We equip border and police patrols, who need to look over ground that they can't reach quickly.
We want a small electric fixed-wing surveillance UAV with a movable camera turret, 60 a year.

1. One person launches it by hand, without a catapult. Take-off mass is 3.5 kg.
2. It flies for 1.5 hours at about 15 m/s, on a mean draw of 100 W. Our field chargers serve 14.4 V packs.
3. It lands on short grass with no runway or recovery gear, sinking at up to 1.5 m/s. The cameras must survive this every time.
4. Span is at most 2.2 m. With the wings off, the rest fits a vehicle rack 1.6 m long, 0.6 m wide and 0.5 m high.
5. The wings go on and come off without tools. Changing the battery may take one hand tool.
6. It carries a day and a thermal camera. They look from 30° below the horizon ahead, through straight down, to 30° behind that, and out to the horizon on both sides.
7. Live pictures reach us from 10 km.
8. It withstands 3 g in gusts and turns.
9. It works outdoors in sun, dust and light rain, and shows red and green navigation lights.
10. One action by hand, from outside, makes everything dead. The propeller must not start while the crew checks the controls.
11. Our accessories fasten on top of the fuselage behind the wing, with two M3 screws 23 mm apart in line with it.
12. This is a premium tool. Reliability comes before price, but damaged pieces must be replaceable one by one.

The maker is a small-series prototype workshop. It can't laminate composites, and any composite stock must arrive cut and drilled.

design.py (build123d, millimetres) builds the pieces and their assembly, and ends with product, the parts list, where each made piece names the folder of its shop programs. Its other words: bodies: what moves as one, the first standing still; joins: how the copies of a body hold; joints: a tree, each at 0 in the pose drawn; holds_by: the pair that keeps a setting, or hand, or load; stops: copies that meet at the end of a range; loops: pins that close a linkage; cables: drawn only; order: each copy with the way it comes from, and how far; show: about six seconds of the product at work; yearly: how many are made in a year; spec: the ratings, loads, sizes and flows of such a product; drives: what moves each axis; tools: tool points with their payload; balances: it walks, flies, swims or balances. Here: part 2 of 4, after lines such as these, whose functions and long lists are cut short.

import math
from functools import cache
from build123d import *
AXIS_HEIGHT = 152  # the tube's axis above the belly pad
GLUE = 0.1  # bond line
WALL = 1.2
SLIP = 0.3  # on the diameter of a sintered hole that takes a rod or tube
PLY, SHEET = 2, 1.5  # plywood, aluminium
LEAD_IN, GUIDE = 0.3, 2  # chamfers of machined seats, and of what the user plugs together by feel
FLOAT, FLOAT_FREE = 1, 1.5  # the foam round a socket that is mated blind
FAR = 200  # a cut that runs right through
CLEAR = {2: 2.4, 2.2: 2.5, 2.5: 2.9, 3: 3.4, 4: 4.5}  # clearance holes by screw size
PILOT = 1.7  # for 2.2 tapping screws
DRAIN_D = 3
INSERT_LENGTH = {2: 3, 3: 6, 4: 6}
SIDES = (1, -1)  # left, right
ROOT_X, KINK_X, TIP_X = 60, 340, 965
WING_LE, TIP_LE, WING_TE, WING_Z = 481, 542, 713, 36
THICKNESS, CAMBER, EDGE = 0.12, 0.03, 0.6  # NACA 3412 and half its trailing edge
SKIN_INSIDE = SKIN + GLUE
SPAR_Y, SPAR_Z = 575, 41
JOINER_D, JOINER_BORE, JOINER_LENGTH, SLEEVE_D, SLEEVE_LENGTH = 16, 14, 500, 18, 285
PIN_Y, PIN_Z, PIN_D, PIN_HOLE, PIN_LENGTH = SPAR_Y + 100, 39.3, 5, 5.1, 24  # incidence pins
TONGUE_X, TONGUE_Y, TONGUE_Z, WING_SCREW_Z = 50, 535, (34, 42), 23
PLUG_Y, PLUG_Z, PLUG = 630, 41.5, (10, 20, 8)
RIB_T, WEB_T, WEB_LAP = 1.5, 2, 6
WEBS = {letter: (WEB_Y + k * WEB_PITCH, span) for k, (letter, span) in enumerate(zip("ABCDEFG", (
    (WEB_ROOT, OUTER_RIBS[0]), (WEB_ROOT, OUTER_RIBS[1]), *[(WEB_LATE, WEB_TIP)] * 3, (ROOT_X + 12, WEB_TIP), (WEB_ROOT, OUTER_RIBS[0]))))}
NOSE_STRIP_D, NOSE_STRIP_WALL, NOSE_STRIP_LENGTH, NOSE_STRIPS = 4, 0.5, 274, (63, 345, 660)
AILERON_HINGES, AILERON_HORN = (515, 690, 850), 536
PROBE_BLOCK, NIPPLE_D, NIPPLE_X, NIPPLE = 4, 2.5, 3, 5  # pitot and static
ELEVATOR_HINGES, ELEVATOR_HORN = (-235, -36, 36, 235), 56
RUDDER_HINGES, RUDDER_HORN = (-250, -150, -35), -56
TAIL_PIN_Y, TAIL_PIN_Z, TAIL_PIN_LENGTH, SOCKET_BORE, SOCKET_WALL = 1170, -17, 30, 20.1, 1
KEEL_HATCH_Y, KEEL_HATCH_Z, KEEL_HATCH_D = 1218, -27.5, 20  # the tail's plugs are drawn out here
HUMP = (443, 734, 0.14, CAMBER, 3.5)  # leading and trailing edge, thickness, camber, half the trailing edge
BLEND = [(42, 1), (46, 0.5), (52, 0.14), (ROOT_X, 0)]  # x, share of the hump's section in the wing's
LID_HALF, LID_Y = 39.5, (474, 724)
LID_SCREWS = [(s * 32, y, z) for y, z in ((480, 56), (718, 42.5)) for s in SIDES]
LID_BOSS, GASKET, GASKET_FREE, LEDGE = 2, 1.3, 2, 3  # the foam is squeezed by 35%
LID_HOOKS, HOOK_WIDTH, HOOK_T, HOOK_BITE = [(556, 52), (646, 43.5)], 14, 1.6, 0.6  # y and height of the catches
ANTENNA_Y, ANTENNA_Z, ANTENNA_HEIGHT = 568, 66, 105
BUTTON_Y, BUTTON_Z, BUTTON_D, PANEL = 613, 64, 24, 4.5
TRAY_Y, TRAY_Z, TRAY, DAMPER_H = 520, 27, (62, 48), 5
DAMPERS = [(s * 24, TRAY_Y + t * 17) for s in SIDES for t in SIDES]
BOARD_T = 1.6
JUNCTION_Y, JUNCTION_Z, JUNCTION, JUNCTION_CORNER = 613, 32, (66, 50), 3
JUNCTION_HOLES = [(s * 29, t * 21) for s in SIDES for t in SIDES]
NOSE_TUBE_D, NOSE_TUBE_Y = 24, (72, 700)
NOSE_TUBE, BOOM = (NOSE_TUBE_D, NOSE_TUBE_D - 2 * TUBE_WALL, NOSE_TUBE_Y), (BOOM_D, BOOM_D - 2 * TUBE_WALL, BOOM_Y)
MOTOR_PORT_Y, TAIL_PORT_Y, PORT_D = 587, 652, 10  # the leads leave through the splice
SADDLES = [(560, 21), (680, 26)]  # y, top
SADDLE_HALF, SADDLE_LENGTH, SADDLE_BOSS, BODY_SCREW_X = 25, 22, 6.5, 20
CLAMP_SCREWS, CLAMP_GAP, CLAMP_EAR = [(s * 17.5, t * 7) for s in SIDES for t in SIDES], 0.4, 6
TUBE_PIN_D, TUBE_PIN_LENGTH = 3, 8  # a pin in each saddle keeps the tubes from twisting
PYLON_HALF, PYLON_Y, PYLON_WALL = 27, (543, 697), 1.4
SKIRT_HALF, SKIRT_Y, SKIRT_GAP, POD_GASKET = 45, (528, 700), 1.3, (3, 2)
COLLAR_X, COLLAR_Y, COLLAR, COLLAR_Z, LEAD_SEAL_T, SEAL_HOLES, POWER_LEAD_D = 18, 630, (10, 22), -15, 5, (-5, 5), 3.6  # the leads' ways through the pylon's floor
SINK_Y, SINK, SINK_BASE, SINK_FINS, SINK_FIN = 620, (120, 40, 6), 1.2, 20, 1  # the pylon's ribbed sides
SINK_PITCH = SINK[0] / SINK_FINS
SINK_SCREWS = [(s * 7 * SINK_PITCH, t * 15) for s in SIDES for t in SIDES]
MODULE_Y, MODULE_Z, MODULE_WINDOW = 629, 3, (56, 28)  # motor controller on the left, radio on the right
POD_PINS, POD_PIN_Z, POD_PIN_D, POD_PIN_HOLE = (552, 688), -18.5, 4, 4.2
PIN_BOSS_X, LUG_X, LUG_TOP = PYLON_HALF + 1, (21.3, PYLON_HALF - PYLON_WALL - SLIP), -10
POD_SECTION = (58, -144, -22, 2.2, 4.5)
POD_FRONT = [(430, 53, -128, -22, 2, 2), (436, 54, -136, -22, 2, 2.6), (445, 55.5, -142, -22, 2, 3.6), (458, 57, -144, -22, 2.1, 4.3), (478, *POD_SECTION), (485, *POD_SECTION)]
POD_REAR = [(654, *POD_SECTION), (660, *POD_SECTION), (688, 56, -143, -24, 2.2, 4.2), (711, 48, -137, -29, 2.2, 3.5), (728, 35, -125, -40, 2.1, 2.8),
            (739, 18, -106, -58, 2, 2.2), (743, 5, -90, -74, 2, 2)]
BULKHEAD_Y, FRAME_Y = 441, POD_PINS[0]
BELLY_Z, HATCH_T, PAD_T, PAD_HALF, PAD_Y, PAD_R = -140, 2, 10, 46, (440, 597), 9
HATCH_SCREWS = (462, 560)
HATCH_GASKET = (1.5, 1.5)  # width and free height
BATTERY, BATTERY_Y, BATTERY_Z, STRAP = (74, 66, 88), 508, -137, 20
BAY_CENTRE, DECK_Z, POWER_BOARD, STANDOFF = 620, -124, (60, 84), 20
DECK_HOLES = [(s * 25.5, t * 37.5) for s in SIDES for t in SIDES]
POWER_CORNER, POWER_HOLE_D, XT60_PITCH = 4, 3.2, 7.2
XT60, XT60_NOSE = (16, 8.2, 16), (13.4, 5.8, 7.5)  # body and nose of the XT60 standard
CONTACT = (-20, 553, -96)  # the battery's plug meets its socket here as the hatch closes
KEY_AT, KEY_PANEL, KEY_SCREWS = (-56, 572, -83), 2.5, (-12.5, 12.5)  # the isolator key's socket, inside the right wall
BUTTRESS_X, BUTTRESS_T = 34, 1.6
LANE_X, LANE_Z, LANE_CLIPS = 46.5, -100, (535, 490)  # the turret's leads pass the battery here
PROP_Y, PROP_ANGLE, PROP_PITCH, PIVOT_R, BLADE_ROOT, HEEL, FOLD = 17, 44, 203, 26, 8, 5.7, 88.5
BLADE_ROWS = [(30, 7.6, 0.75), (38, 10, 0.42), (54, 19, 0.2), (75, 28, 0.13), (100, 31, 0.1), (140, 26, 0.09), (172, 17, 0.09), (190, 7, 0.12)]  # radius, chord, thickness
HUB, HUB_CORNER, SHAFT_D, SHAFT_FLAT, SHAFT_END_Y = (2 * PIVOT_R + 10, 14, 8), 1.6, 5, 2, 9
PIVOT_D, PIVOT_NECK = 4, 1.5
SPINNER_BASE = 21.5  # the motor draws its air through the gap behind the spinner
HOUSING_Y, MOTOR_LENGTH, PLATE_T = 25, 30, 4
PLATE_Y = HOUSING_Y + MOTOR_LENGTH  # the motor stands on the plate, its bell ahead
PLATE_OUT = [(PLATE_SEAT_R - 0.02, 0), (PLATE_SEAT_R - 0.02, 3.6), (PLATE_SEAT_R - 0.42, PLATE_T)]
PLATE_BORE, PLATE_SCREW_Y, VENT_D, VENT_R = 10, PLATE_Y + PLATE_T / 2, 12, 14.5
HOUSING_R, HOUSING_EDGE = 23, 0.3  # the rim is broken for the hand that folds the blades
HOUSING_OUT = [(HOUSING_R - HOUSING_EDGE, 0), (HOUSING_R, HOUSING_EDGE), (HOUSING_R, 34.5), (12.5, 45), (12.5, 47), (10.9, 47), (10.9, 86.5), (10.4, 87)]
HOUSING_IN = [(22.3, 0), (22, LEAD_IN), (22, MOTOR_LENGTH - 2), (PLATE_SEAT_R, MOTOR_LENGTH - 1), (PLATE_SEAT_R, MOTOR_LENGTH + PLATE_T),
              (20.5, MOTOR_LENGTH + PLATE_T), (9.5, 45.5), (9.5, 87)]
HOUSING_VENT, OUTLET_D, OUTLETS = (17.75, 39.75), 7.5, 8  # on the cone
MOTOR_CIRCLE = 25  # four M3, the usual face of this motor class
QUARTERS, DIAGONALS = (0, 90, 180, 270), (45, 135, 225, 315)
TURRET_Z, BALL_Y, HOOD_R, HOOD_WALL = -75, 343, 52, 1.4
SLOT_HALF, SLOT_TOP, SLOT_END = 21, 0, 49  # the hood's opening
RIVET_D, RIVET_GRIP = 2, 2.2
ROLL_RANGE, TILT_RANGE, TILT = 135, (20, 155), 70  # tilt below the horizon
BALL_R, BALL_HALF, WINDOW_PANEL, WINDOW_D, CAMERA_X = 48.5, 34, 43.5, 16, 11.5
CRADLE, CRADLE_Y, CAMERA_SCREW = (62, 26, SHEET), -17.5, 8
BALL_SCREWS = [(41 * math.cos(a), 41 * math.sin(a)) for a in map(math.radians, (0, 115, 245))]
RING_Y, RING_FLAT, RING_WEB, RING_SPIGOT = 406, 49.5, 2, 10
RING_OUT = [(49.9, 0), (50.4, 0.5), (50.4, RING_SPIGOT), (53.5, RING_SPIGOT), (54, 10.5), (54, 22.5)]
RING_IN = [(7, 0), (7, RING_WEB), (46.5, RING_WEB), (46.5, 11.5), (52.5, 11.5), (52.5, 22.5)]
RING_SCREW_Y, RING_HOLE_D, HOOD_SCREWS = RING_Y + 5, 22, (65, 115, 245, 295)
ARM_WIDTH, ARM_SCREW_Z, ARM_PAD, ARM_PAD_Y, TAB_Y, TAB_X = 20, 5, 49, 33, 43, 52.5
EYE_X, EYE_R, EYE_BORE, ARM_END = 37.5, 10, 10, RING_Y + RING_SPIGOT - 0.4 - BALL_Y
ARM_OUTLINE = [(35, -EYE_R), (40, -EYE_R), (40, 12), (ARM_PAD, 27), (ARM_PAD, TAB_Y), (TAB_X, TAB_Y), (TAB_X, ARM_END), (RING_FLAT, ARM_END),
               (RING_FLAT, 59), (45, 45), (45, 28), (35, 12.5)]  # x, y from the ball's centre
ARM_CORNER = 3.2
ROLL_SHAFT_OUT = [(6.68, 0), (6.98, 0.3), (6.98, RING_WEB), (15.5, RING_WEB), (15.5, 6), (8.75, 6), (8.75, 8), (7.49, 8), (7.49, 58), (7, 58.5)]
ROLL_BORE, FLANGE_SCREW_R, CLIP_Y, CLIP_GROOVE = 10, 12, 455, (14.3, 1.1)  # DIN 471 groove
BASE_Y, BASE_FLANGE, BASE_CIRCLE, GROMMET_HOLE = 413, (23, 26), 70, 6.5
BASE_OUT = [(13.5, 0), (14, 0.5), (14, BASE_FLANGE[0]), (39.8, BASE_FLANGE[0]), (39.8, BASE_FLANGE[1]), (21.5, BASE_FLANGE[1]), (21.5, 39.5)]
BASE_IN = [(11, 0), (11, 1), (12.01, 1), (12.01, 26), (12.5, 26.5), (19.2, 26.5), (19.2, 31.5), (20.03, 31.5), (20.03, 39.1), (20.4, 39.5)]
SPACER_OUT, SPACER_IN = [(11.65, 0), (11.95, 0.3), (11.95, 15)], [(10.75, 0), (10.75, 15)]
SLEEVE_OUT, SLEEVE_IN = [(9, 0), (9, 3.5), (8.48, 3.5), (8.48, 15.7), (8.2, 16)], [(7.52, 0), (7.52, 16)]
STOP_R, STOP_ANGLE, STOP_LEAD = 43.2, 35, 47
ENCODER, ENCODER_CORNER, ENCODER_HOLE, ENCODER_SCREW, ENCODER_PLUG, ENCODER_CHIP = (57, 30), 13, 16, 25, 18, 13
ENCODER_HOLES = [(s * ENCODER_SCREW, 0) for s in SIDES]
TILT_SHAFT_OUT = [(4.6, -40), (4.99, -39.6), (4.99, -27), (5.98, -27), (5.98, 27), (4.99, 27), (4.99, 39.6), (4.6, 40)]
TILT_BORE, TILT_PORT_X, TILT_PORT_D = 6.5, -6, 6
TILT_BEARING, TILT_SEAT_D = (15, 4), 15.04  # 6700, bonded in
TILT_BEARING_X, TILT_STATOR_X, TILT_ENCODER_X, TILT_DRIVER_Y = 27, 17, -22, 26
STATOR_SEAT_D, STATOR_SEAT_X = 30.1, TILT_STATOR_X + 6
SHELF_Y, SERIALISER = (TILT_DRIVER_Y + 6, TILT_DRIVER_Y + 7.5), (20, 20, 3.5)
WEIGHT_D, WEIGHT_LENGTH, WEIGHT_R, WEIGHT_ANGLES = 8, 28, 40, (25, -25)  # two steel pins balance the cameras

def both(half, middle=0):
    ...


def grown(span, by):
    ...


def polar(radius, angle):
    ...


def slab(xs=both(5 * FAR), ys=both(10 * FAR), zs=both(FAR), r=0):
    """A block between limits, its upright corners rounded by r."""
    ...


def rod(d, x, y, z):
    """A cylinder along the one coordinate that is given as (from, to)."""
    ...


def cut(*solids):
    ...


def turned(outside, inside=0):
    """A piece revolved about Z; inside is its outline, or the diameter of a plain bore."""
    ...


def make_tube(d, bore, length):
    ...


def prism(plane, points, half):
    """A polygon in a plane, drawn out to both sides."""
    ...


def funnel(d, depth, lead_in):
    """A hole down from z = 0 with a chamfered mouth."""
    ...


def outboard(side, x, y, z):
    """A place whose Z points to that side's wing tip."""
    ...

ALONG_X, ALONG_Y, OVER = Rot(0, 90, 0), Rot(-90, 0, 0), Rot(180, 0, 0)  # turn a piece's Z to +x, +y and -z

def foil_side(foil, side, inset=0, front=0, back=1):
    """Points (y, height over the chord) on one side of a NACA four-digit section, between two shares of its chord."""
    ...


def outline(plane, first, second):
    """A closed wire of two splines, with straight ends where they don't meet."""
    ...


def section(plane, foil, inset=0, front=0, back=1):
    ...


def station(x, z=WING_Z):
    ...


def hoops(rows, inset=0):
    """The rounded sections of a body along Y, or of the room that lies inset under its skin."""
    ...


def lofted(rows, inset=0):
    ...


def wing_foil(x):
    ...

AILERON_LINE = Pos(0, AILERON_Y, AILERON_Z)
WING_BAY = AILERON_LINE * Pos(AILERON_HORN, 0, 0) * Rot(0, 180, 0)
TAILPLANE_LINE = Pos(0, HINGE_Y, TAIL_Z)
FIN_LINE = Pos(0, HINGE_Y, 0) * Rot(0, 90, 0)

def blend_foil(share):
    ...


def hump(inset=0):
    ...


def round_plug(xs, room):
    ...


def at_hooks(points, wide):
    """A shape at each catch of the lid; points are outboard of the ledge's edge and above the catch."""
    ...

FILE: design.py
def make_centre_body():
    blend = Solid.make_loft([section(station(x), blend_foil(share)) for x, share in BLEND])
    pocket = Solid.make_loft([section(station(x - 1.6), blend_foil(share), 1.6, 0.02, 0.9) for x, share in BLEND])
    outer = (BLEND[0][0] - 1, ROOT_X)
    with BuildPart() as room:
        add([hump(WALL) & slab(both(BLEND[0][0] - 1.3)), pocket, pocket.mirror(Plane.YZ)])
        cut(slab(both(LID_HALF + 2), grown(LID_Y, 2), (WING_Z + 2, FAR)) - hump(2 * WALL + GASKET))  # ledge under the lid
        add(slab(both(LID_HALF - LEDGE), grown(LID_Y, -LEDGE), (WING_Z + 1, FAR), r=3))
        cut(*at_hooks([(0, 0), (2.4, 0), (4.4, 20), (0, 20)], HOOK_WIDTH + 2))
        cut(rod(JOINER_D + 3, both(ROOT_X), SPAR_Y, SPAR_Z), slab(ys=both(0.8, SPAR_Y), zs=(0, SPAR_Z)))  # the joiner's sleeve and its web
        for s in SIDES:
            xs = (s * outer[0], s * outer[1])
            cut(slab(xs, both(9, TONGUE_Y), (0, TONGUE_Z[1] + 2)), slab(xs, both(4.5, PIN_Y)))
            cut(round_plug((s * (ROOT_X - PLUG[0] - WALL), xs[1]), FLOAT + WALL))
            cut(slab(both(1.5, s * BODY_SCREW_X), (SADDLES[0][0] + 4.5, SPAR_Y), (0, WING_Z)))  # webs take the lift to the saddles
            cut(slab((s * (BODY_SCREW_X + 4.5), xs[1]), both(0.8, SADDLES[1][0] + 2), (0, WING_Z + 1)))
        cut(*(rod(7, x, y, (0, z - LID_BOSS)) for x, y, z in LID_SCREWS), *(rod(9, x, y, (0, TRAY_Z)) for x, y in DAMPERS))
        cut(*(rod(5.5, x, JUNCTION_Y + y, (0, JUNCTION_Z)) for x, y in JUNCTION_HOLES))
    with BuildPart() as body:
        add([hump(), blend, blend.mirror(Plane.YZ)])
        cut(room.part, rod(JOINER_D + SLIP, both(ROOT_X), SPAR_Y, SPAR_Z), slab(both(24), (641, 667), (0, WING_Z), r=5))
        for s in SIDES:
            for y, top in SADDLES:
                add(rod(11, s * BODY_SCREW_X, y, (top, top + SADDLE_BOSS)))
                cut(rod(CLEAR[4], s * BODY_SCREW_X, y, (top, top + SADDLE_BOSS)))
            add(rod(11, s * TONGUE_X, TONGUE_Y, (WING_SCREW_Z, TONGUE_Z[0])))
            cut(slab((s * (TONGUE_X - 7), s * ROOT_X), both(7.3, TONGUE_Y), (TONGUE_Z[0], TONGUE_Z[1] + 0.4)), rod(CLEAR[4], s * TONGUE_X, TONGUE_Y, (0, TONGUE_Z[0])))
            cut(outboard(s, ROOT_X, PIN_Y, PIN_Z) * funnel(PIN_HOLE, outer[1] - outer[0] + 0.2, 1))
            cut(round_plug(both(PLUG[0], s * ROOT_X), FLOAT), round_plug(both(PLUG[0] + 2, s * ROOT_X), -1.2))  # the socket floats against a shoulder
        cut(*(rod(3, x, y, (z - LID_BOSS - 4.5, z)) for x, y, z in LID_SCREWS), *(rod(7.6, x, y, (z - LID_BOSS, FAR)) for x, y, z in LID_SCREWS))
        cut(*(rod(PILOT, x, JUNCTION_Y + y, (JUNCTION_Z - 5.5, JUNCTION_Z)) for x, y in JUNCTION_HOLES))
        cut(slab(both(LID_HALF + 0.3), grown(LID_Y, 0.3), (WING_Z + 2, FAR), r=2.3) - hump(WALL + GASKET))  # the lid's rebate
    return body.part


def make_lid():
    with BuildPart() as lid:
        extrude(Face(outline(station(0), *(foil_side(HUMP, 1, inset, 0.05) for inset in (0, WALL)))), LID_HALF + 1, both=True)
        add(slab(both(LID_HALF), LID_Y, r=2), mode=Mode.INTERSECT)
        for s in SIDES:  # ribs
            extrude(Face(outline(station(s * (LID_HALF - 7)), *(foil_side(HUMP, 1, inset, 0.17, 0.9) for inset in (WALL / 2, 5)))), WALL / 2, both=True)
        extrude(Face(outline(station(0), *(foil_side(HUMP, 1, inset, 0.35, 0.51) for inset in (WALL / 3, 2.6)))), LID_HALF - 7, both=True)  # pad under the antenna
        add([rod(7, x, y, (z - LID_BOSS, FAR)) & hump(WALL / 2) for x, y, z in LID_SCREWS])
        hook = [(-SLIP, 20), (-SLIP, 0.25), (HOOK_BITE, -0.5), (HOOK_BITE, -1), (-2 * SLIP, -3.5), (-SLIP - HOOK_T, -3.5), (-SLIP - HOOK_T, 20)]
        add([arm & hump(WALL / 2) for arm in at_hooks(hook, HOOK_WIDTH)])  # hold the long sides on the gasket, and let go to a firm pull
        add([rod(13, 0, ANTENNA_Y, (ANTENNA_Z - PANEL, ANTENNA_Z)), rod(BUTTON_D, 0, BUTTON_Y, (BUTTON_Z - PANEL, BUTTON_Z))])
        cut(rod(6.5, 0, ANTENNA_Y, (0, FAR)), rod(12.2, 0, BUTTON_Y, (0, FAR)))  # SMA bulkhead socket; 12 mm push button
        for x, y, z in LID_SCREWS:
            cut(rod(2.8, x, y, (0, FAR)), rod(4.8, x, y, (z, FAR)))
    return lid.part


def make_lid_gasket():
    with BuildPart() as gasket:
        extrude(Face(outline(station(0), *(foil_side(HUMP, 1, inset, 0.05) for inset in (WALL + GASKET - GASKET_FREE, WALL + GASKET)))), LID_HALF + 1, both=True)
        add(slab(both(LID_HALF - 0.3), grown(LID_Y, -0.3), r=2), mode=Mode.INTERSECT)
        cut(slab(both(LID_HALF - 2.3), grown(LID_Y, -2.3)))
    return gasket.part


def cushion(wide, high, long):
    """Foam tape wrapped round a socket, as thick as it is before its pocket squeezes it."""
    with BuildPart() as tape:
        with BuildSketch():
            RectangleRounded(wide + 2 * FLOAT_FREE, high + 2 * FLOAT_FREE, FLOAT_FREE)
            Rectangle(wide, high, mode=Mode.SUBTRACT)
        extrude(amount=long / 2, both=True)
    return tape.part


def make_heat_sink():
    long, high, thick = SINK
    with BuildPart() as sink:
        Box(long, high, thick, align=(Align.CENTER, Align.CENTER, Align.MIN))
        with BuildSketch(Plane.XY.offset(SINK_BASE)):
            with GridLocations(SINK_PITCH, 0, SINK_FINS + 1, 1):
                Rectangle(SINK_PITCH - SINK_FIN, high)
        extrude(amount=thick, mode=Mode.SUBTRACT)
        with Locations(*SINK_SCREWS):
            Hole(CLEAR[2.2] / 2)
    return sink.part


def saddle(y, top, end):
    crown, reach = NOSE_TUBE_D / 2, end - y
    inward = -math.copysign(1, reach)
    with BuildPart() as block:
        with BuildSketch(Plane.XY.offset(CLAMP_GAP)):
            RectangleRounded(2 * SADDLE_HALF, SADDLE_LENGTH, 4)
        extrude(amount=top - CLAMP_GAP)
        cut(rod(NOSE_TUBE_D, 0, both(FAR), 0), slab(both(BODY_SCREW_X - 5.5), zs=(crown + 3, FAR)))
        cut(*(slab(ys=(s * 5.5, s * FAR), zs=(crown + 2, FAR)) for s in SIDES))
        shield = slab(ys=(reach, reach + inward * PYLON_WALL), zs=(0, WING_Z)) - Pos(0, -y, 0) * hump(-0.3) + rod(NOSE_TUBE_D + 3, 0, (reach, reach + inward * 8), 0)
        add((shield & slab(both(crown - 0.1), zs=(4.6, FAR))) - rod(NOSE_TUBE_D, 0, both(FAR), 0))  # shuts the pylon's notch over the tube
        cut(*(rod(4, u, v, (0, 8.5)) for u, v in CLAMP_SCREWS), *(rod(5, s * BODY_SCREW_X, 0, (top - 8, top)) for s in SIDES))
        Hole((TUBE_PIN_D + SLIP) / 2)
    return block.part


def make_fuselage_tube(d, bore, ys):
    with BuildPart() as tube:
        add(rod(d, 0, ys, 0))
        cut(rod(bore, 0, ys, 0), *(rod(TUBE_PIN_D + 0.1, 0, y, (0, d)) for y, _ in SADDLES))
        cut(rod(PORT_D, (0, d), MOTOR_PORT_Y, 0), rod(PORT_D, 0, TAIL_PORT_Y, (0, d)), rod(TUBE_PIN_D + 0.1, 0, TAIL_PIN_Y, both(d)))
    return tube.part


def make_front_saddle():
    return saddle(*SADDLES[0], PYLON_Y[0])


def make_rear_saddle():
    return saddle(*SADDLES[1], PYLON_Y[1])


def pod_barrel(ys, inset):
    return Solid.extrude(Face(hoops([(y, *POD_SECTION) for y in ys], inset)[0]), (0, ys[1] - ys[0], 0))


@cache
def pod_body(inset=0):
    return lofted(POD_FRONT, inset) + pod_barrel((POD_FRONT[-1][0], POD_REAR[0][0]), inset) + lofted(POD_REAR[:-1] if inset > 0 else POD_REAR, inset)


def pod_roof(height):
    return pod_barrel(grown(PYLON_Y, 5), -height)


SERVICE_OPENING = (both(POWER_BOARD[0] / 2 + 1.5), both(POWER_BOARD[1] / 2 + 1.5, BAY_CENTRE))


def make_pod_gasket():
    wide, thick = POD_GASKET
    with BuildPart() as gasket:
        add(slab(*(grown(span, wide + 0.5) for span in SERVICE_OPENING), (TURRET_Z, 0), r=wide + 4.5) & pod_body(-thick))
        cut(slab(*(grown(span, 0.5) for span in SERVICE_OPENING), r=4.5), pod_body())
    return gasket.part


def make_lead_seal():  # slit, so that it closes round leads that have their plugs on
    with BuildPart() as seal:
        with BuildSketch():
            RectangleRounded(*COLLAR, 2)
            with Locations(*((0, y) for y in SEAL_HOLES)):
                Circle(POWER_LEAD_D / 2, mode=Mode.SUBTRACT)
                Rectangle(COLLAR[0], 0.4, align=(Align.MIN, Align.CENTER), mode=Mode.SUBTRACT)
        extrude(amount=LEAD_SEAL_T)
    return seal.part


def make_pylon():
    """A shut box with a skirt on the pod; its two cross walls are the caps that clamp the fuselage in the saddles."""
    inside, d = PYLON_HALF - PYLON_WALL, NOSE_TUBE_D
    floor = pod_roof(SKIRT_GAP + WALL) & slab(ys=grown([y for y, _ in SADDLES], -SADDLE_LENGTH / 2))  # roofs the service opening, and drains outside its gasket
    with BuildPart() as pylon:
        add(slab(both(SKIRT_HALF), SKIRT_Y, (-60, 0), r=6) & pod_body(-SKIRT_GAP - WALL))
        add(slab(both(PYLON_HALF), PYLON_Y, (-60, WING_Z), r=5))
        cut(pod_body(-SKIRT_GAP), hump(-0.3), slab(both(inside), grown(PYLON_Y, -PYLON_WALL), r=3.6) - floor)
        for (y, _), end, way in zip(SADDLES, PYLON_Y, SIDES):
            ys = (end + way, y + way * SADDLE_LENGTH / 2)
            add([slab(both(inside + 0.5), ys, (-CLAMP_EAR, -CLAMP_GAP), r=4), rod(d + 4, 0, ys, 0) & slab(zs=(-FAR, -CLAMP_GAP))])
            cut(rod(d, 0, both(20, y), 0), slab(both(d / 2 + 0.2), both(3, end), (-CLAMP_GAP, FAR)))
            cut(*(rod(CLEAR[3], u, y + v, (-20, 0)) for u, v in CLAMP_SCREWS))
        for y in POD_PINS:
            add([rod(9, (s * inside, s * PIN_BOSS_X), y, POD_PIN_Z) for s in SIDES])
            cut(rod(POD_PIN_HOLE, both(FAR), y, POD_PIN_Z))
        for s in SIDES:
            collar = (both(COLLAR[0] / 2, s * COLLAR_X), both(COLLAR[1] / 2, COLLAR_Y))
            add(slab(*(grown(span, WALL) for span in collar), (-60, COLLAR_Z), r=2 + WALL) - pod_roof(SKIRT_GAP + WALL / 2))
            cut(slab(*collar, (-60, COLLAR_Z), r=2), slab(both(1, s * (inside + 0.7)), both(MODULE_WINDOW[0] / 2, MODULE_Y), both(MODULE_WINDOW[1] / 2, MODULE_Z)))
            for y, z in SINK_SCREWS:
                add(rod(5.5, (s * (PYLON_HALF - 6), s * PYLON_HALF), SINK_Y + y, z))
                cut(rod(PILOT, (s * (PYLON_HALF - 6), s * PYLON_HALF), SINK_Y + y, z))
            for k in (0.5, 1.5):  # the fins run on to the front corner
                add(slab((s * inside, s * (PYLON_HALF + SINK[2])), both(SINK_FIN / 2, SINK_Y - SINK[0] / 2 - k * SINK_PITCH), (LUG_TOP, SINK[1] / 2)))
    return pylon.part


def make_avionics_tray():
    with BuildPart() as tray:
        with BuildSketch():
            RectangleRounded(*TRAY, 5)
            RectangleRounded(34, 22, 5, mode=Mode.SUBTRACT)
        extrude(amount=PLY)
    return tray.part


# ---------------------------------------------------------------- Pod

BASE_SCREWS = [polar(BASE_CIRCLE / 2, a) for a in DIAGONALS]


def round_contact(room, zs):
    return slab(both(XT60[0] / 2 + room, CONTACT[0]), both(XT60[1] / 2 + room, CONTACT[1]), zs)


BATTERY_OPENING = (both(BATTERY[0] / 2 + 2), both(BATTERY[1] / 2 + 2, BATTERY_Y))
PLUG_OPENING = [both(size / 2 + GUIDE, at) for size, at in zip(XT60[:2], CONTACT)]


def hatch_mouth():
    """One chamfered mouth round the openings for the battery's tray and its plug."""
    mouths = []
    for spans in (BATTERY_OPENING, (PLUG_OPENING[0], (BATTERY_Y, PLUG_OPENING[1][1]))):
        mouth = slab(*(grown(span, GUIDE) for span in spans), both(GUIDE - 0.1, BELLY_Z), r=2.4 + GUIDE)
        mouths.append(mouth.chamfer(GUIDE - 0.1, None, mouth.faces().sort_by(Axis.Z)[-1].edges()))
    return mouths[0] + mouths[1]


def make_pod():
    nose, lip, between_stops = POD_FRONT[0][0], 102, CenterArc((0, 0), STOP_R, 90 - STOP_ANGLE, 2 * STOP_ANGLE)
    opening, pack_front, contact_top = BATTERY_OPENING, BATTERY_Y - BATTERY[1] / 2, CONTACT[2] + XT60[2]
    way_in, (key_x, key_y, key_z) = PLUG_OPENING, KEY_AT
    with BuildPart() as room:
        add(pod_body(WALL) & slab(ys=(BULKHEAD_Y + 2.6, POD_REAR[-2][0] - 2)))
        cut(slab(ys=(nose, PAD_Y[1] + 2), zs=(-FAR, BELLY_Z + 1.6)))
        cut(slab(ys=(FRAME_Y, FRAME_Y + 1.5)) - pod_barrel(both(5, FRAME_Y), 7))  # ring frame
        for x, y in ((s * LANE_X, y) for s in SIDES for y in LANE_CLIPS):
            cut(slab((0.88 * x, 2 * x), both(1, y), both(6, LANE_Z)) - rod(7, x, both(2, y), LANE_Z) - slab(both(0.8, x), zs=(LANE_Z, 0)))
        cut(*(rod(9, x, (nose, BULKHEAD_Y + 8), TURRET_Z + z) for x, z in BASE_SCREWS))
        cut(*(rod(10, 0, y, (-FAR, BELLY_Z + 8)) for y in HATCH_SCREWS), *(rod(8, x, BAY_CENTRE + y, (-FAR, DECK_Z)) for x, y in DECK_HOLES))
        cut(slab(*(grown(span, GUIDE + WALL) for span in opening), (-FAR, BELLY_Z + GUIDE + WALL), r=4))  # coaming
        for s in SIDES:  # buttresses take the pack's cell holders to the bulkhead in a hard stop
            cut(slab(both(BUTTRESS_T / 2, s * BUTTRESS_X), (nose, pack_front - 1)) - slab(ys=(BULKHEAD_Y + 12, pack_front), zs=(LANE_Z - 5, TURRET_Z + 5)))
            cut(slab(both(3, s * BUTTRESS_X), (opening[1][0] - WALL, pack_front - 0.6)))
        cut(round_contact(GUIDE + WALL, (-FAR, contact_top + 2)) - slab(way_in[0], zs=(BELLY_Z + 8, CONTACT[2])))  # the battery socket's tower
        cut(slab((-FAR, key_x), both(18, key_y), both(9, key_z)))
    with BuildPart() as pod:
        add(pod_body())
        for y in POD_PINS:  # lugs up into the pylon
            for s in SIDES:
                lug = slab([s * x for x in LUG_X], both(5, y), (-45, LUG_TOP))
                add(lug.chamfer(2.5, None, lug.faces().sort_by(Axis.Z)[-1].edges().sort_by(Axis.X)[::s][1:]))
            cut(rod(POD_PIN_HOLE, both(FAR), y, POD_PIN_Z), rod(2.6, both(FAR), y, POD_PIN_Z - 1.5))  # with a groove for the pin's ball
        add(rod(lip, 0, (nose - 6, nose + 1), TURRET_Z))  # labyrinth lip inside the roll ring
        cut(room.part, rod(lip - 2 * WALL, 0, (RING_Y, BULKHEAD_Y), TURRET_Z), rod(60, 0, (nose, BULKHEAD_Y + 10), TURRET_Z))
        for s in SIDES:  # roll stops
            x, z = polar(STOP_R, 90 + s * STOP_ANGLE)
            add(rod(5.4, x, (RING_Y + RING_WEB + 1, BULKHEAD_Y), TURRET_Z + z))
        with BuildSketch(Plane((0, BULKHEAD_Y, TURRET_Z), x_dir=(1, 0, 0), z_dir=(0, -1, 0))):  # a curved web braces the stops
            SlotArc(between_stops, 2)
        extrude(amount=BULKHEAD_Y - RING_Y - RING_WEB - 1)
        cut(slab(ys=(nose, PAD_Y[1] + 0.5), zs=(-FAR, BELLY_Z)))  # the hatch's seat
        cut(hatch_mouth())  # lead-ins for the tray and the plug
        cut(slab(*opening, (-FAR, BELLY_Z + 20), r=2.4), prism(Plane.YZ, [(opening[1][0], BELLY_Z + 5), (opening[1][0], BELLY_Z + 20), (pack_front, BELLY_Z + 28), (pack_front, BELLY_Z + 5)], opening[0][1]))
        cut(round_contact(FLOAT, (-FAR, contact_top)), slab(way_in[0], (BATTERY_Y, way_in[1][1]), (-FAR, CONTACT[2])))
        cut(round_contact(-1.5, (CONTACT[2], TURRET_Z)), slab(both(2, CONTACT[0]), (CONTACT[1], CONTACT[1] + XT60[1]), (CONTACT[2], TURRET_Z)))  # the socket's leads lay in from behind
        add(slab((key_x - KEY_PANEL, key_x), both(18, key_y), both(9, key_z)))  # the isolator key's panel
        cut(slab((-FAR, key_x), both(XT60[0] / 2 + SLIP, key_y), both(XT60[1] / 2 + SLIP, key_z)), *(rod(CLEAR[2.5], (-FAR, key_x), key_y + y, key_z) for y in KEY_SCREWS))
        cut(*(rod(DRAIN_D, 0, y, (-FAR, BELLY_Z)) for y in (PAD_Y[1] + 6, POD_REAR[1][0] + 3)))
        cut(slab(*SERVICE_OPENING, (TURRET_Z, 0), r=4))
        cut(*(rod(4, x, (BULKHEAD_Y, BULKHEAD_Y + 8), TURRET_Z + z) for x, z in BASE_SCREWS))
        cut(*(rod(5, 0, y, (BELLY_Z, BELLY_Z + 8)) for y in HATCH_SCREWS), *(rod(4, x, BAY_CENTRE + y, (DECK_Z - 7.5, DECK_Z)) for x, y in DECK_HOLES))
    return pod.part


def make_battery_hatch():
    wide, long, _ = BATTERY
    with BuildPart() as hatch:
        with BuildSketch(Plane((0, BATTERY_Y, BELLY_Z))):  # the battery's tray
            RectangleRounded(wide + 3.2, long + 3.2, 2)
            RectangleRounded(wide + 0.6, long + 0.6, 0.7, mode=Mode.SUBTRACT)
        extrude(amount=18)
        chamfer(hatch.faces().sort_by(Axis.Z)[-1].outer_wire().edges(), 0.5)
        cut(slab(ys=both(STRAP / 2 + 1, BATTERY_Y)))
        add([slab(both(4, s * (wide / 2 - 5)), both(long / 2 - 6, BATTERY_Y), (BELLY_Z, BATTERY_Z)) for s in SIDES])
        cut(slab(ys=both(STRAP / 2 + 1, BATTERY_Y), zs=(BELLY_Z, BELLY_Z + 1.3)))  # the strap passes under the rails
        add(slab(both(PAD_HALF), PAD_Y, (BELLY_Z - HATCH_T, BELLY_Z), r=PAD_R))
        foot = CONTACT[2] - XT60[2] + XT60_NOSE[2]
        add(round_contact(SLIP / 2 + WALL, (BELLY_Z, CONTACT[2] - 1.5)))  # a pedestal carries the battery's plug
        cut(round_contact(SLIP / 2, (foot, 0)), slab(both(XT60[0] / 2 - 1.5, CONTACT[0]), (CONTACT[1] - XT60[1], CONTACT[1] + XT60[1] / 2), (BELLY_Z, foot)))
        cut(*(rod(CLEAR[4], 0, y, (-FAR, 0)) for y in HATCH_SCREWS))
    return hatch.part


def make_hatch_gasket():
    """Lies round the tray and the plug's pedestal, and is drawn as the chamfer of the pod's openings squeezes it."""
    wide, high = HATCH_GASKET
    room, corner = SLIP / 2 + WALL + GLUE, 2 + GLUE
    tray = (both(BATTERY[0] / 2 + 1.6 + GLUE), both(BATTERY[1] / 2 + 1.6 + GLUE, BATTERY_Y))
    pedestal = (both(XT60[0] / 2 + room, CONTACT[0]), (BATTERY_Y, CONTACT[1] + XT60[1] / 2 + room))
    with BuildPart() as gasket:
        add([slab(*(grown(span, wide) for span in spans), (BELLY_Z, BELLY_Z + high), r=r) for spans, r in ((tray, corner + wide), (pedestal, 3))])
        cut(slab(*tray, r=corner), slab(*pedestal))
        add(hatch_mouth(), mode=Mode.INTERSECT)
    return gasket.part


def make_belly_pad():
    with BuildPart() as pad:
        with BuildSketch():
            with Locations((0, sum(PAD_Y) / 2)):
                RectangleRounded(2 * PAD_HALF, PAD_Y[1] - PAD_Y[0], PAD_R)
            with Locations(*((0, y) for y in HATCH_SCREWS)):
                Circle(6, mode=Mode.SUBTRACT)
        extrude(amount=PAD_T)
    return pad.part


def make_equipment_deck():  # spreads the video processor's heat
    with BuildPart() as deck:
        with BuildSketch():
            RectangleRounded(*POWER_BOARD, POWER_CORNER)
            with Locations(*DECK_HOLES):
                Circle(CLEAR[3] / 2, mode=Mode.SUBTRACT)
        extrude(amount=SHEET)
    return deck.part


# ---------------------------------------------------------------- Propeller drive

def radial(radius, angle, z):
    """A place on a cylinder about Z, facing outward."""
    return Rot(0, 0, angle) * Pos(radius, 0, z) * Rot(0, 90, 0)


def countersunk_hole(d, depth):
    return turned([(CLEAR[d] / 2, -depth), (CLEAR[d] / 2, CLEAR[d] / 2 - 1.12 * d), (1.12 * d, 0)])


HOUSING_VENTS = [radial(HOUSING_VENT[0], a, HOUSING_VENT[1]) * Rot(0, -45, 0) for a in range(0, 360, 360 // OUTLETS)]


def make_motor_housing():
    with BuildPart() as housing:
        add(turned(HOUSING_OUT, HOUSING_IN))
        with Locations(*(radial(HOUSING_R, a, PLATE_SCREW_Y - HOUSING_Y) for a in QUARTERS)):
            cut(countersunk_hole(2, 3))
        with Locations(*HOUSING_VENTS):
            Hole(OUTLET_D / 2, 3)
    return housing.part


def make_motor_plate():
    with BuildPart() as plate:
        add(turned(PLATE_OUT, PLATE_BORE))
        with PolarLocations(VENT_R, 4, 45):
            Hole(VENT_D / 2)
        with PolarLocations(MOTOR_CIRCLE / 2, 4):
            cut(Pos(0, 0, PLATE_T) * countersunk_hole(3, PLATE_T))
        with Locations(*(radial(PLATE_OUT[0][0], a, PLATE_SCREW_Y - PLATE_Y) for a in QUARTERS)):
            cut(rod(2, 0, 0, (-4.3, 0.5)), rod(1.6, 0, 0, (-5.1, 0)))
    return plate.part


def hub_profile():
    with BuildSketch() as profile:
        RectangleRounded(*HUB[:2], 0.8)
        with Locations(*((s * (PIVOT_R - HEEL + 10), 0) for s in SIDES)):
            RectangleRounded(20, BLADE_ROOT + 0.2, HUB_CORNER, mode=Mode.SUBTRACT)
        Circle(SHAFT_D / 2, mode=Mode.SUBTRACT)
    return profile.sketch


def make_propeller_hub():
    _, wide, thick = HUB
    with BuildPart() as hub:
        extrude(hub_profile(), thick / 2, both=True)
        chamfer(hub.faces().sort_by(Axis.Z)[-1].inner_wires()[0].edges(), LEAD_IN)
        cut(*(rod(PIVOT_D + 0.02, s * PIVOT_R, both(wide), 0) for s in SIDES), rod(3, 0, (0, wide), 0))  # pivots; M3 set screw
    return hub.part


def make_spinner():
    with BuildPart() as spinner:
        with BuildSketch(Plane.XZ):
            with BuildLine():
                Spline((2.2, -1.5), (7, 2.5), (12.5, 11), (15.6, 18.5), (16.5, SPINNER_BASE))
                Polyline((16.5, SPINNER_BASE), (15, SPINNER_BASE), (13.8, 18.5), (9.8, SHAFT_END_Y), (1.2, SHAFT_END_Y), (1.2, SHAFT_END_Y - 1.5), (2.2, SHAFT_END_Y - 1.5), (2.2, -1.5))
            make_face()
        revolve(axis=Axis.Z)
        cut(slab(ys=both(HUB[1] / 2 + 0.2), zs=(PROP_Y - HUB[2] / 2 - 0.3, FAR)))  # straddles the hub
    return spinner.part


def make_propeller_blade():
    """About its pivot Y, reaching along X; Z is aft."""
    sections = []
    for r, chord, thickness in BLADE_ROWS:
        angle = math.atan(PROP_PITCH / (2 * math.pi * r)) * min((r - BLADE_ROWS[0][0]) / 24, 1)
        plane = Plane((r - PIVOT_R, 0, 0), x_dir=(0, math.cos(angle), math.sin(angle)), z_dir=(-1, 0, 0))
        sections.append(Face(section(plane, (-chord / 2, chord / 2, thickness, CAMBER, 0.25))))
    with BuildPart() as blade:
        loft(sections)
        add([rod(8, 0, both(BLADE_ROOT / 2), 0), slab((0, 5), both(BLADE_ROOT / 2), both(3.3)), slab((-HEEL, 0), both(2.3), (-3.8, 0))])
        cut(rod(PIVOT_D + 0.05, 0, both(FAR), 0))
    return blade.part


def make_motor_stator():
    with BuildPart() as stator:
        add(turned([(19, 0), (19, 5), (17, 5), (17, 8), (17.5, 8), (17.5, 23), (17, 23), (17, 26)], 8.1))
        cut(*(rod(3, *polar(MOTOR_CIRCLE / 2, a), (0, 5)) for a in QUARTERS), *(rod(VENT_D + 2, *polar(VENT_R, a), (0, 8)) for a in DIAGONALS))
        cut(*(rod(4, *polar(14, a + s * 15), (0, FAR)) for a in DIAGONALS for s in SIDES))  # the gaps between the coils
    return stator.part


def make_motor_rotor():
    seat, end, front = PROP_Y + HUB[2] / 2 - PLATE_Y, SHAFT_END_Y - PLATE_Y, -MOTOR_LENGTH
    with BuildPart() as rotor:
        add(turned([(SHAFT_D / 2, end), (SHAFT_D / 2, seat), (5, seat), (5, front), (20.5, front), (21, front + 0.5), (21, -7), (17.8, -7), (17.8, front + 3), (4, front + 3), (4, -0.5)]))
        cut(rod(2, 0, 0, (end, end + 4.5)), slab(ys=(SHAFT_FLAT, 5), zs=(seat - 6, seat - 2)))
        cut(*(rod(9, *polar(13, a), (front, front + 3)) for a in range(0, 360, 60)))
    return rotor.part


# ---------------------------------------------------------------- Turret

def make_turret_base():
    with BuildPart() as base:
        add(turned(BASE_OUT, BASE_IN))
        with Locations(*BASE_SCREWS):
            Hole(GROMMET_HOLE / 2)
        with PolarLocations(ENCODER_SCREW, 2, 90):
            Hole(1)  # M2
    return base.part


def make_bearing_spacer():
    return turned(SPACER_OUT, SPACER_IN)


def make_rotor_sleeve():
    return turned(SLEEVE_OUT, SLEEVE_IN)


def make_roll_shaft():
    with BuildPart() as shaft:
        add(turned(ROLL_SHAFT_OUT, ROLL_BORE))
        cut(Pos(0, 0, CLIP_Y - RING_Y) * make_tube(20, *CLIP_GROOVE))
        with PolarLocations(FLANGE_SCREW_R, 4):
            Hole(1.25)  # M2.5
    return shaft.part


RING_HOOD_HOLES = [radial(RING_OUT[1][0], a, RING_SCREW_Y - RING_Y) for a in HOOD_SCREWS]
RING_ARM_HOLES = [radial(RING_FLAT, a, RING_SCREW_Y - RING_Y) * Pos(0, s * ARM_SCREW_Z) for a in (0, 180) for s in SIDES]
RING_WINDOWS = [polar(32, a) for a in DIAGONALS]  # the driver reaches the base's screws through these


def make_roll_ring():
    with BuildPart() as ring:
        add(turned(RING_OUT, RING_IN))
        cut(*(slab((s * RING_FLAT, s * FAR), zs=(0, RING_SPIGOT)) for s in SIDES))  # seats of the fork arms
        with Locations(*RING_WINDOWS):
            Hole(RING_HOLE_D / 2)
        with PolarLocations(FLANGE_SCREW_R, 4):
            Hole(CLEAR[2.5] / 2)
        with Locations((0, STOP_R)):
            Hole(1.5)  # M3 stop screw
        with Locations(*RING_HOOD_HOLES):
            Hole(1, 5)  # M2
        with Locations(*RING_ARM_HOLES):
            Hole(1.25, 5)  # M2.5
    return ring.part


def fork_profile():
    with BuildSketch() as profile:
        Polygon(*ARM_OUTLINE, align=None)
        fillet([profile.vertices().sort_by_distance(ARM_OUTLINE[k])[0] for k in (2, 4, 8, 10)], ARM_CORNER)
    return profile.sketch


def make_fork_arm():
    with BuildPart() as arm:
        extrude(fork_profile(), ARM_WIDTH / 2, both=True)
        cut(rod(EYE_BORE, (0, FAR), 0, 0), rod(2.5, EYE_X, (-EYE_R, 0), 0), rod(2, (0, FAR), ARM_PAD_Y, 0))  # shaft; M2.5 set screw; M2 hood screw
        with Locations(*(Pos(TAB_X, RING_SCREW_Y - BALL_Y, s * ARM_SCREW_Z) * Rot(0, 90, 0) for s in SIDES)):
            cut(countersunk_hole(2.5, 4))
    return arm.part


def make_tilt_shaft():
    with BuildPart() as shaft:
        add(turned(TILT_SHAFT_OUT, TILT_BORE))
        cut(rod(TILT_PORT_D, (0, -10), 0, TILT_PORT_X))  # the bundle's way into the ball
    return shaft.part


HOOD_SEAT = HOOD_R - 0.2

HOOD_SEATS = [ALONG_Y * radial(HOOD_SEAT, a, RING_SCREW_Y - BALL_Y) for a in HOOD_SCREWS] + [ALONG_Y * radial(HOOD_SEAT - 1, a, ARM_PAD_Y) for a in (0, 180)]
LIP_SEATS = [Rot(0, 0, s * 22 - 90) * Rot(0, 85, 0) * Pos(0, 0, HOOD_SEAT) for s in SIDES]


def make_turret_hood():
    """About the ball's centre."""
    long, inner = RING_Y + RING_SPIGOT - 0.3 - BALL_Y, HOOD_R - HOOD_WALL
    with BuildPart() as hood:
        with BuildSketch(Plane.YZ):
            with BuildLine():
                for r in (HOOD_R, inner):
                    CenterArc((0, 0), r, 180, 90)
                Polyline((0, -HOOD_R), (long, -HOOD_R), (long, -inner), (0, -inner))
                Line((-HOOD_R, 0), (-inner, 0))
            make_face()
        revolve(axis=Axis.Y)
        for s in SIDES:
            add(rod(8, (s * ARM_PAD, s * (inner + 0.5)), ARM_PAD_Y, 0))
            cut(slab((s * 40, s * FAR), (TAB_Y - 2.5, FAR), both(ARM_WIDTH / 2 + 0.3)))  # the fork arm shows here
        cut(slab(both(SLOT_HALF), (-FAR, SLOT_END), (-FAR, SLOT_TOP), r=8))
        for seats, d in ((HOOD_SEATS, CLEAR[2]), (LIP_SEATS, RIVET_D + 0.2)):
            with Locations(*seats):
                cut(rod(d, 0, 0, (-4, 0)), rod(4.4, 0, 0, (0, 3)))
    return hood.part


def make_seal_lip():
    """Narrows the gap over the ball to a labyrinth, at the top of the hood's opening."""
    with BuildPart() as lip:
        Sphere(HOOD_R - HOOD_WALL)
        Sphere(BALL_R + 0.8, mode=Mode.SUBTRACT)
        add(slab(both(SLOT_HALF + 3), (-FAR, 0), (SLOT_TOP - 2, SLOT_TOP + 9)), mode=Mode.INTERSECT)
        with Locations(*LIP_SEATS):
            cut(rod(RIVET_D + 0.2, 0, 0, (-4, 0)), rod(4, 0, 0, (-4, -RIVET_GRIP)))
    return lip.part


WEIGHTS = [polar(WEIGHT_R, a) for a in WEIGHT_ANGLES]


def ball_half(side):
    """Half of the camera ball, which looks along -Y, with its bearing seat, window seat and grooves."""
    wall, ball = side * (BALL_HALF - WALL), lambda r: ALONG_X * Solid.make_sphere(r)
    with BuildPart() as room:
        add(ball(BALL_R - WALL) & slab((-side, wall), (2 - WINDOW_PANEL, FAR)))
        cut(rod(19, (side * TILT_BEARING_X, wall), 0, 0), slab((side * 26, wall), both(2.5, CRADLE_Y - CRADLE[2] / 2), both(CRADLE[1] / 2 + 2)))
        cut(*(rod(7, (-side, side * FAR), y, z) for y, z in BALL_SCREWS))
    with BuildPart() as half:
        add(ball(BALL_R) & slab((0, side * BALL_HALF), (-WINDOW_PANEL, FAR)))
        cut(room.part, rod(TILT_SEAT_D, (0, side * (TILT_BEARING_X + TILT_BEARING[1])), 0, 0), rod(13, (0, side * FAR), 0, 0))
        cut(slab(both(CRADLE[0] / 2 + 0.2), both((CRADLE[2] + SLIP) / 2, CRADLE_Y - CRADLE[2] / 2), both((CRADLE[1] + SLIP) / 2)))
        cut(rod(WINDOW_D - 2, side * CAMERA_X, (-FAR, -35), 0), rod(WINDOW_D + 0.4, side * CAMERA_X, (-FAR, 1 - WINDOW_PANEL), 0))
    return half.part


def make_left_ball_half():
    wall = BALL_HALF - WALL
    with BuildPart() as half:
        add(ball_half(1))
        add(ALONG_X * turned([(16.6, TILT_STATOR_X), (16.6, wall)], [(STATOR_SEAT_D / 2, TILT_STATOR_X), (STATOR_SEAT_D / 2, STATOR_SEAT_X), (14.2, STATOR_SEAT_X), (14.2, wall)]))  # stator seat
        lap = ALONG_X * turned([(47, -2.5), (47, 0.3), (47.7, 0.3), (47.7, 2.5)], 92) & slab(ys=(3 - WINDOW_PANEL, FAR))
        add(lap)
        add(slab((0, 13), SHELF_Y, both(33)))  # carries the tilt driver and the serialiser
        for y, z in WEIGHTS:
            add(rod(WEIGHT_D + 2.4, (0, WEIGHT_LENGTH / 2 + 6), y, z) & ALONG_X * Solid.make_sphere(BALL_R - WALL / 2))
            cut(rod(WEIGHT_D + SLIP, both(WEIGHT_LENGTH / 2), y, z))
        for angle in (STOP_LEAD - TILT_RANGE[0], -STOP_LEAD - TILT_RANGE[1]):  # stops that meet the fork arm
            add([rod(4, (wall, BALL_HALF + 3.5), *polar(17, angle)), rod(3, (STATOR_SEAT_X + 1, wall), *polar(17, angle))])
        cut(*(rod(PILOT, (0, 6), y, z) for y, z in BALL_SCREWS))
    return half.part


def make_right_ball_half():
    with BuildPart() as half:
        add(ball_half(-1))
        for s in SIDES:
            add(rod(5.5, (WALL - BALL_HALF, TILT_ENCODER_X), 0, s * ENCODER_SCREW))
            cut(rod(PILOT, (TILT_ENCODER_X - 6, TILT_ENCODER_X), 0, s * ENCODER_SCREW))
        for y, z in BALL_SCREWS:
            cut(rod(CLEAR[2.2], (-2, 0), y, z), rod(4.8, (-FAR, -1.6), y, z))
    return half.part


def make_camera_cradle():
    with BuildPart() as cradle:
        with BuildSketch():
            RectangleRounded(*CRADLE[:2], 2)
            with GridLocations(2 * CAMERA_X, 2 * CAMERA_SCREW, 2, 2):
                Circle(CLEAR[2] / 2, mode=Mode.SUBTRACT)
        extrude(amount=CRADLE[2])
    return cradle.part


def make_camera():  # one outline for both cameras
    with BuildPart() as camera:
        add([slab(both(10.5), both(10.5), (0, 11), r=1.5), rod(14, 0, 0, (11, 22))])
        cut(*(rod(2, 0, s * CAMERA_SCREW, (0, 4.5)) for s in SIDES), rod(10, 0, 0, (21, 22)))
    return camera.part


def make_frameless_stator(d, bore, stack, winding):
    r, inner = d / 2, bore / 2
    return turned([(r - 1.5, -winding), (r - 1.5, 0), (r, 0), (r, stack), (r - 1.5, stack), (r - 1.5, stack + winding)],
                  [(inner + 1.3, -winding), (inner + 1.3, 0), (inner, 0), (inner, stack), (inner + 1.3, stack), (inner + 1.3, stack + winding)])


# ---------------------------------------------------------------- Boards

def board(size, corner, holes, hole_d, bore=0):
    with BuildPart() as plate:
        with BuildSketch():
            RectangleRounded(*size, corner)
            with Locations(*holes):
                Circle(hole_d / 2, mode=Mode.SUBTRACT)
            if bore:
                Circle(bore / 2, mode=Mode.SUBTRACT)
        extrude(amount=BOARD_T)
    return plate.part


def make_power_board():
    return board(POWER_BOARD, POWER_CORNER, DECK_HOLES, POWER_HOLE_D)


def make_junction_board():
    return board(JUNCTION, JUNCTION_CORNER, JUNCTION_HOLES, CLEAR[2.2])


def make_encoder_board():
    return board(ENCODER, ENCODER_CORNER, ENCODER_HOLES, CLEAR[2.2], ENCODER_HOLE)


# ---------------------------------------------------------------- Bought parts

def make_screw(kind, d, length):
    """The head bears on z = 0; a countersunk one lies flush under it."""
    r = d / 2
    head = {"cap": [(0.75 * d + 0.5, 0), (0.75 * d + 0.5, 0.9 * d), (0.65 * d + 0.5, d)], "button": [(0.95 * d, 0), (0.95 * d, 0.1 * d), (0.75 * d, 0.38 * d), (0.4 * d, 0.55 * d)],
            "pan": [(0.97 * d, 0), (0.97 * d, 0.4 * d), (0.6 * d, 0.8 * d)], "thumb": [(d, 0), (d, 6), (2 * d, 6), (2 * d, 9.5)], "sunk": [(1.12 * d, 0)], "set": []}[kind]
    points = [(0.75 * r, -length), (r, 0.12 * d - length), (r, -0.62 * d if kind == "sunk" else 0), *head]
    with BuildPart() as screw:
        add(turned(points))
        if kind != "thumb":
            with BuildSketch(Plane.XY.offset(points[-1][1])):
                if kind == "pan":
                    Rectangle(d, d / 4)
                    Rectangle(d / 4, d)
                else:
                    RegularPolygon({"cap": 0.4, "set": 0.25}.get(kind, 0.32) * d, 6, major_radius=False)
            extrude(amount=-0.4 * d, mode=Mode.SUBTRACT)
    return screw.part


def make_nut(d, flats, height, collar=0):
    with BuildPart() as nut:
        with BuildSketch():
            RegularPolygon(flats / 2, 6, major_radius=False)
        extrude(amount=height)
        if collar:
            add(rod(flats - 0.4, 0, 0, (height, height + collar)))
        Hole(d / 2)
    return nut.part


def make_insert(d, length=0):
    return turned([((d + 1) / 2, -(length or INSERT_LENGTH[d])), ((d + 1) / 2, 0)], d)


def make_shoulder_screw():
    """The ground shoulder ends on z = 0, and its M3 thread lies below."""
    r, long = PIVOT_D / 2, HUB[1]
    with BuildPart() as screw:
        add(turned([(1.2, -7), (1.5, -6.7), (1.5, -PIVOT_NECK), (1.1, -PIVOT_NECK), (1.1, 0), (r, 0), (r, long), (3.5, long), (3.5, long + 2.7), (3.2, long + 3)]))
        with BuildSketch(Plane.XY.offset(long + 3)):
            RegularPolygon(1, 6, major_radius=False)
        extrude(amount=-1.8, mode=Mode.SUBTRACT)
    return screw.part


def make_rivet():
    r = RIVET_D / 2
    return turned([(1.3, -RIVET_GRIP - 0.5), (1.7, -RIVET_GRIP), (r, -RIVET_GRIP), (r, 0), (2, 0), (1.6, 0.6)], RIVET_D - 0.8)


def make_standoff(d, flats, stud):
    with BuildPart() as standoff:
        add([make_nut(d, flats, STANDOFF), rod(d, 0, 0, (-stud, STANDOFF - 6))])
    return standoff.part


def make_circlip():
    with BuildPart() as clip:
        with BuildSketch():
            with Locations((0, 0.4)):
                Circle(9)
            with Locations((0, -8.5)):
                RectangleRounded(10, 4, 1)
                Rectangle(3.3, 8, mode=Mode.SUBTRACT)
            Circle(CLIP_GROOVE[0] / 2, mode=Mode.SUBTRACT)
        extrude(amount=1)
    return clip.part


def make_grommet():
    """As it lies in the fuselage's curved wall."""
    with BuildPart() as grommet:
        add(rod(PORT_D + 2.4, 0, 0, (0, NOSE_TUBE_D)))
        cut(rod(NOSE_TUBE_D, 0, both(PORT_D), 0) - rod(BOOM[1], 0, both(PORT_D), 0) - rod(PORT_D, 0, 0, (0, NOSE_TUBE_D)))
        add(rod(NOSE_TUBE_D + 3, 0, both(PORT_D), 0), mode=Mode.INTERSECT)
        cut(rod(BOOM[1] - 3, 0, both(PORT_D), 0), rod(7, 0, 0, (0, NOSE_TUBE_D)))
    return grommet.part


def make_plate_grommet():
    r = VENT_D / 2
    return turned([(r + 0.7, -1), (r + 0.7, 0), (r, 0), (r, PLATE_T)], VENT_D - 3)


def make_blanking_grommet():
    r = KEEL_HATCH_D / 2
    return turned([(r + 1, -1.5), (r + 2, 0), (r, 0), (r, SHEET), (r + 0.6, SHEET), (r - 0.5, SHEET + 1.5), (r - 2, SHEET + 1.5), (r - 2, -0.3)])


def xt60_nose(tight=0):
    return slab(*(both((size - tight) / 2) for size in XT60_NOSE[:2]), (0, XT60_NOSE[2]), r=1.5)


def make_xt60_female(flange=False):
    """Its body ends on z = 0, and its nose stands above. Key and contacts aren't drawn"""
    wide, high, long = XT60
    with BuildPart() as half:
        add([slab(both(wide / 2), both(high / 2), (XT60_NOSE[2] - long, 0)), xt60_nose()])
        if flange:
            add(slab(grown(KEY_SCREWS, 4.5), both(6), (-4, 0), r=4))
            cut(*(rod(2.5, x, 0, (-4, 0)) for x in KEY_SCREWS))
    return half.part


def make_xt60_male(grip=False):
    wide, high, long = XT60
    with BuildPart() as half:
        add(slab(both(wide / 2), both(high / 2), (0, long)))
        cut(xt60_nose(0.04))
        if grip:  # moulded over the link between the two pins
            add(slab(both(wide / 2 + 2), both(high / 2 + 2), (long, long + 4), r=3))
    return half.part


def make_isolator():
    r = GROMMET_HOLE / 2
    return turned([(4.5, 0), (4.5, 2), (r, 2), (r, 5), (4.5, 5), (4.5, 7)], 4.2)


def make_isolator_sleeve():
    return turned([(4.3, -0.6), (4.3, 0), (2.1, 0), (2.1, 7)], 3.2)


def make_locking_pin():
    r, grip = POD_PIN_D / 2, 2 * PIN_BOSS_X
    with BuildPart() as pin:
        add(turned([(r - 0.6, -grip - 4), (r, -grip - 3), (r, 0), (3.5, 0), (3.5, 1), (2.5, 2), (2.5, 9), (5.5, 10), (5.5, 11.5), (4.5, 12.5)]))
        with Locations((r - 0.6, 0, -grip - 0.9)):
            Sphere(1.1)  # spring-loaded ball
    return pin.part


def make_module(wide, long, high, r=2):
    """A cased electronic unit, standing on z = 0."""
    with BuildPart() as unit:
        with BuildSketch():
            RectangleRounded(wide, long, r)
        extrude(amount=high)
        chamfer(unit.edges().group_by(Axis.Z)[-1], 0.8)
    return unit.part


def make_battery():
    wide, long, high = BATTERY
    middle = Plane.YZ.shift_origin((0, 0, high / 2))
    with BuildPart() as pack:
        with BuildSketch(*(middle.offset(s * (wide / 2 - 3)) for s in SIDES)):  # cell holders, links and protection board
            RectangleRounded(long, high, 11)
        extrude(amount=3, both=True)
        with BuildSketch(middle):
            with GridLocations(22, 22, 3, 4):
                Circle(10.7)
        extrude(amount=wide / 2, both=True)
    return pack.part


def make_battery_strap():
    wide, _, high = BATTERY
    with BuildPart() as strap:
        add(slab(both(wide / 2 + 1), both(STRAP / 2), (-2.7, high + 1)))
        cut(slab(both(wide / 2), zs=(-1.7, high)))
    return strap.part


def make_wing_connector(male):
    """Half of a keyed plug, mating at x = 0."""
    long, wide, high = PLUG
    with BuildPart() as half:
        add(slab((0, long if male else -long), both(wide / 2), both(high / 2)))
        with Locations(*(Pos(0, 3.5 * k, s * 1.7) for k in range(-2, 3) for s in SIDES)):
            add(rod(1.2 if male else 1.3, (-5, 0), 0, 0), mode=Mode.ADD if male else Mode.SUBTRACT)
    return half.part


def make_antenna():
    with BuildPart() as antenna:
        add(turned([(5, 0), (5, 12), (4.6, 14), (4, ANTENNA_HEIGHT)]))
        fillet(antenna.edges().group_by(Axis.Z)[-1], 3)
        cut(rod(6.35, 0, 0, (0, 6)))  # SMA, 1/4-36
    return antenna.part


def make_antenna_socket():
    with BuildPart() as socket:
        add([slab(both(4), both(4), (-PANEL - 7, -PANEL)), rod(6.35, 0, 0, (-PANEL, 7)), rod(3.5, 0, (0, 10), -PANEL - 5)])
    return socket.part


def make_arming_button():
    r = BUTTON_D / 2
    return turned([(6, -13), (6, 0), (r, 0), (r, 1.5), (r - 2, 3), (6, 3), (6, 4.5), (5, 5)])


def make_lamp():
    with BuildPart() as lamp:
        add(turned([(2.9, 0), (2.9, 1), (2.5, 1), (2.5, 8.6)]))
        fillet(lamp.edges().group_by(Axis.Z)[-1], 2.3)
        add([slab(both(0.25, s * 1.27), both(0.25), (-4, 0)) for s in SIDES])
    return lamp.part


def make_airspeed_sensor():
    with BuildPart() as sensor:
        add(slab(both(8), both(8), (-3, 7), r=1))
        for s in SIDES:
            add(rod(NIPPLE_D, s * NIPPLE_X, (0.2 - 8 - NIPPLE, 0), 0))
            cut(rod(1.2, s * NIPPLE_X, (-FAR, 0), 0))
    return sensor.part


# ---------------------------------------------------------------- Places

UP = Pos(0, 0, AXIS_HEIGHT)


def on_tube(y):
    return UP * Pos(0, y, 0) * ALONG_Y


def on_roll_axis(y):
    return UP * Pos(0, y, TURRET_Z) * ALONG_Y


def rib_places(*xs):
    return [UP * Pos(s * (x + RIB_T / 2) - RIB_T / 2, SPAR_Y, SPAR_Z) * Plane.YZ.location for s in SIDES for x in xs]


def web_places(letter):
    return [UP * Pos(0, WEBS[letter][0], 0) * Rot(0, 0, a) * Plane.XZ.offset(-WEB_T / 2).location for a in (0, 180)]


def in_nose(side, x):
    """Along the inside of the leading edge."""
    start, end = (Vector(side * at, wing_foil(at)[0] + SKIN_INSIDE + NOSE_STRIP_D / 2, WING_Z + 0.15) for at in (x, x + NOSE_STRIP_LENGTH))
    return UP * Plane(start, z_dir=end - start).location


FLIP = Rot(0, 180, 0)
PROP = on_tube(PROP_Y) * Rot(0, 0, PROP_ANGLE)
BLADES = [PROP * Rot(0, 0, a) * Pos(PIVOT_R, 0, 0) for a in (0, 180)]
PLATE_SCREWS = [on_tube(PLATE_SCREW_Y) * radial(HOUSING_R, a, 0) for a in QUARTERS]
FORK = UP * Pos(0, BALL_Y, TURRET_Z)
ARMS = [FORK, FORK * FLIP]
BALL = FORK * Rot(TILT, 0, 0)
CRADLE_AT = BALL * Pos(0, CRADLE_Y, 0) * Rot(90, 0, 0)
FLANGE_Y = BASE_Y + BASE_FLANGE[1]
ENCODERS = [on_roll_axis(FLANGE_Y + STANDOFF) * Rot(0, 0, 90), BALL * Pos(TILT_ENCODER_X, 0, 0) * ALONG_X]
ISOLATORS = [on_roll_axis(BULKHEAD_Y - 7) * Pos(*p) for p in BASE_SCREWS]
SURFACES = ["left aileron", "right aileron", "elevator", "rudder"]
THROWS = [[-20, 15], [-20, 15], [-20, 45], [-25, 25]]  # plus is toward the horn
BAYS = [UP * WING_BAY, UP * AILERON_LINE * Pos(-AILERON_HORN, 0, 0) * FLIP, UP * TAILPLANE_LINE * Pos(ELEVATOR_HORN, 0, 0), UP * FIN_LINE * Pos(RUDDER_HORN, 0, 0)]
HANDS = [0, 180, 0, 0]  # the right aileron's servo lies on its other face
SERVOS = [bay * Rot(0, hand, 0) for bay, hand in zip(BAYS, HANDS)]
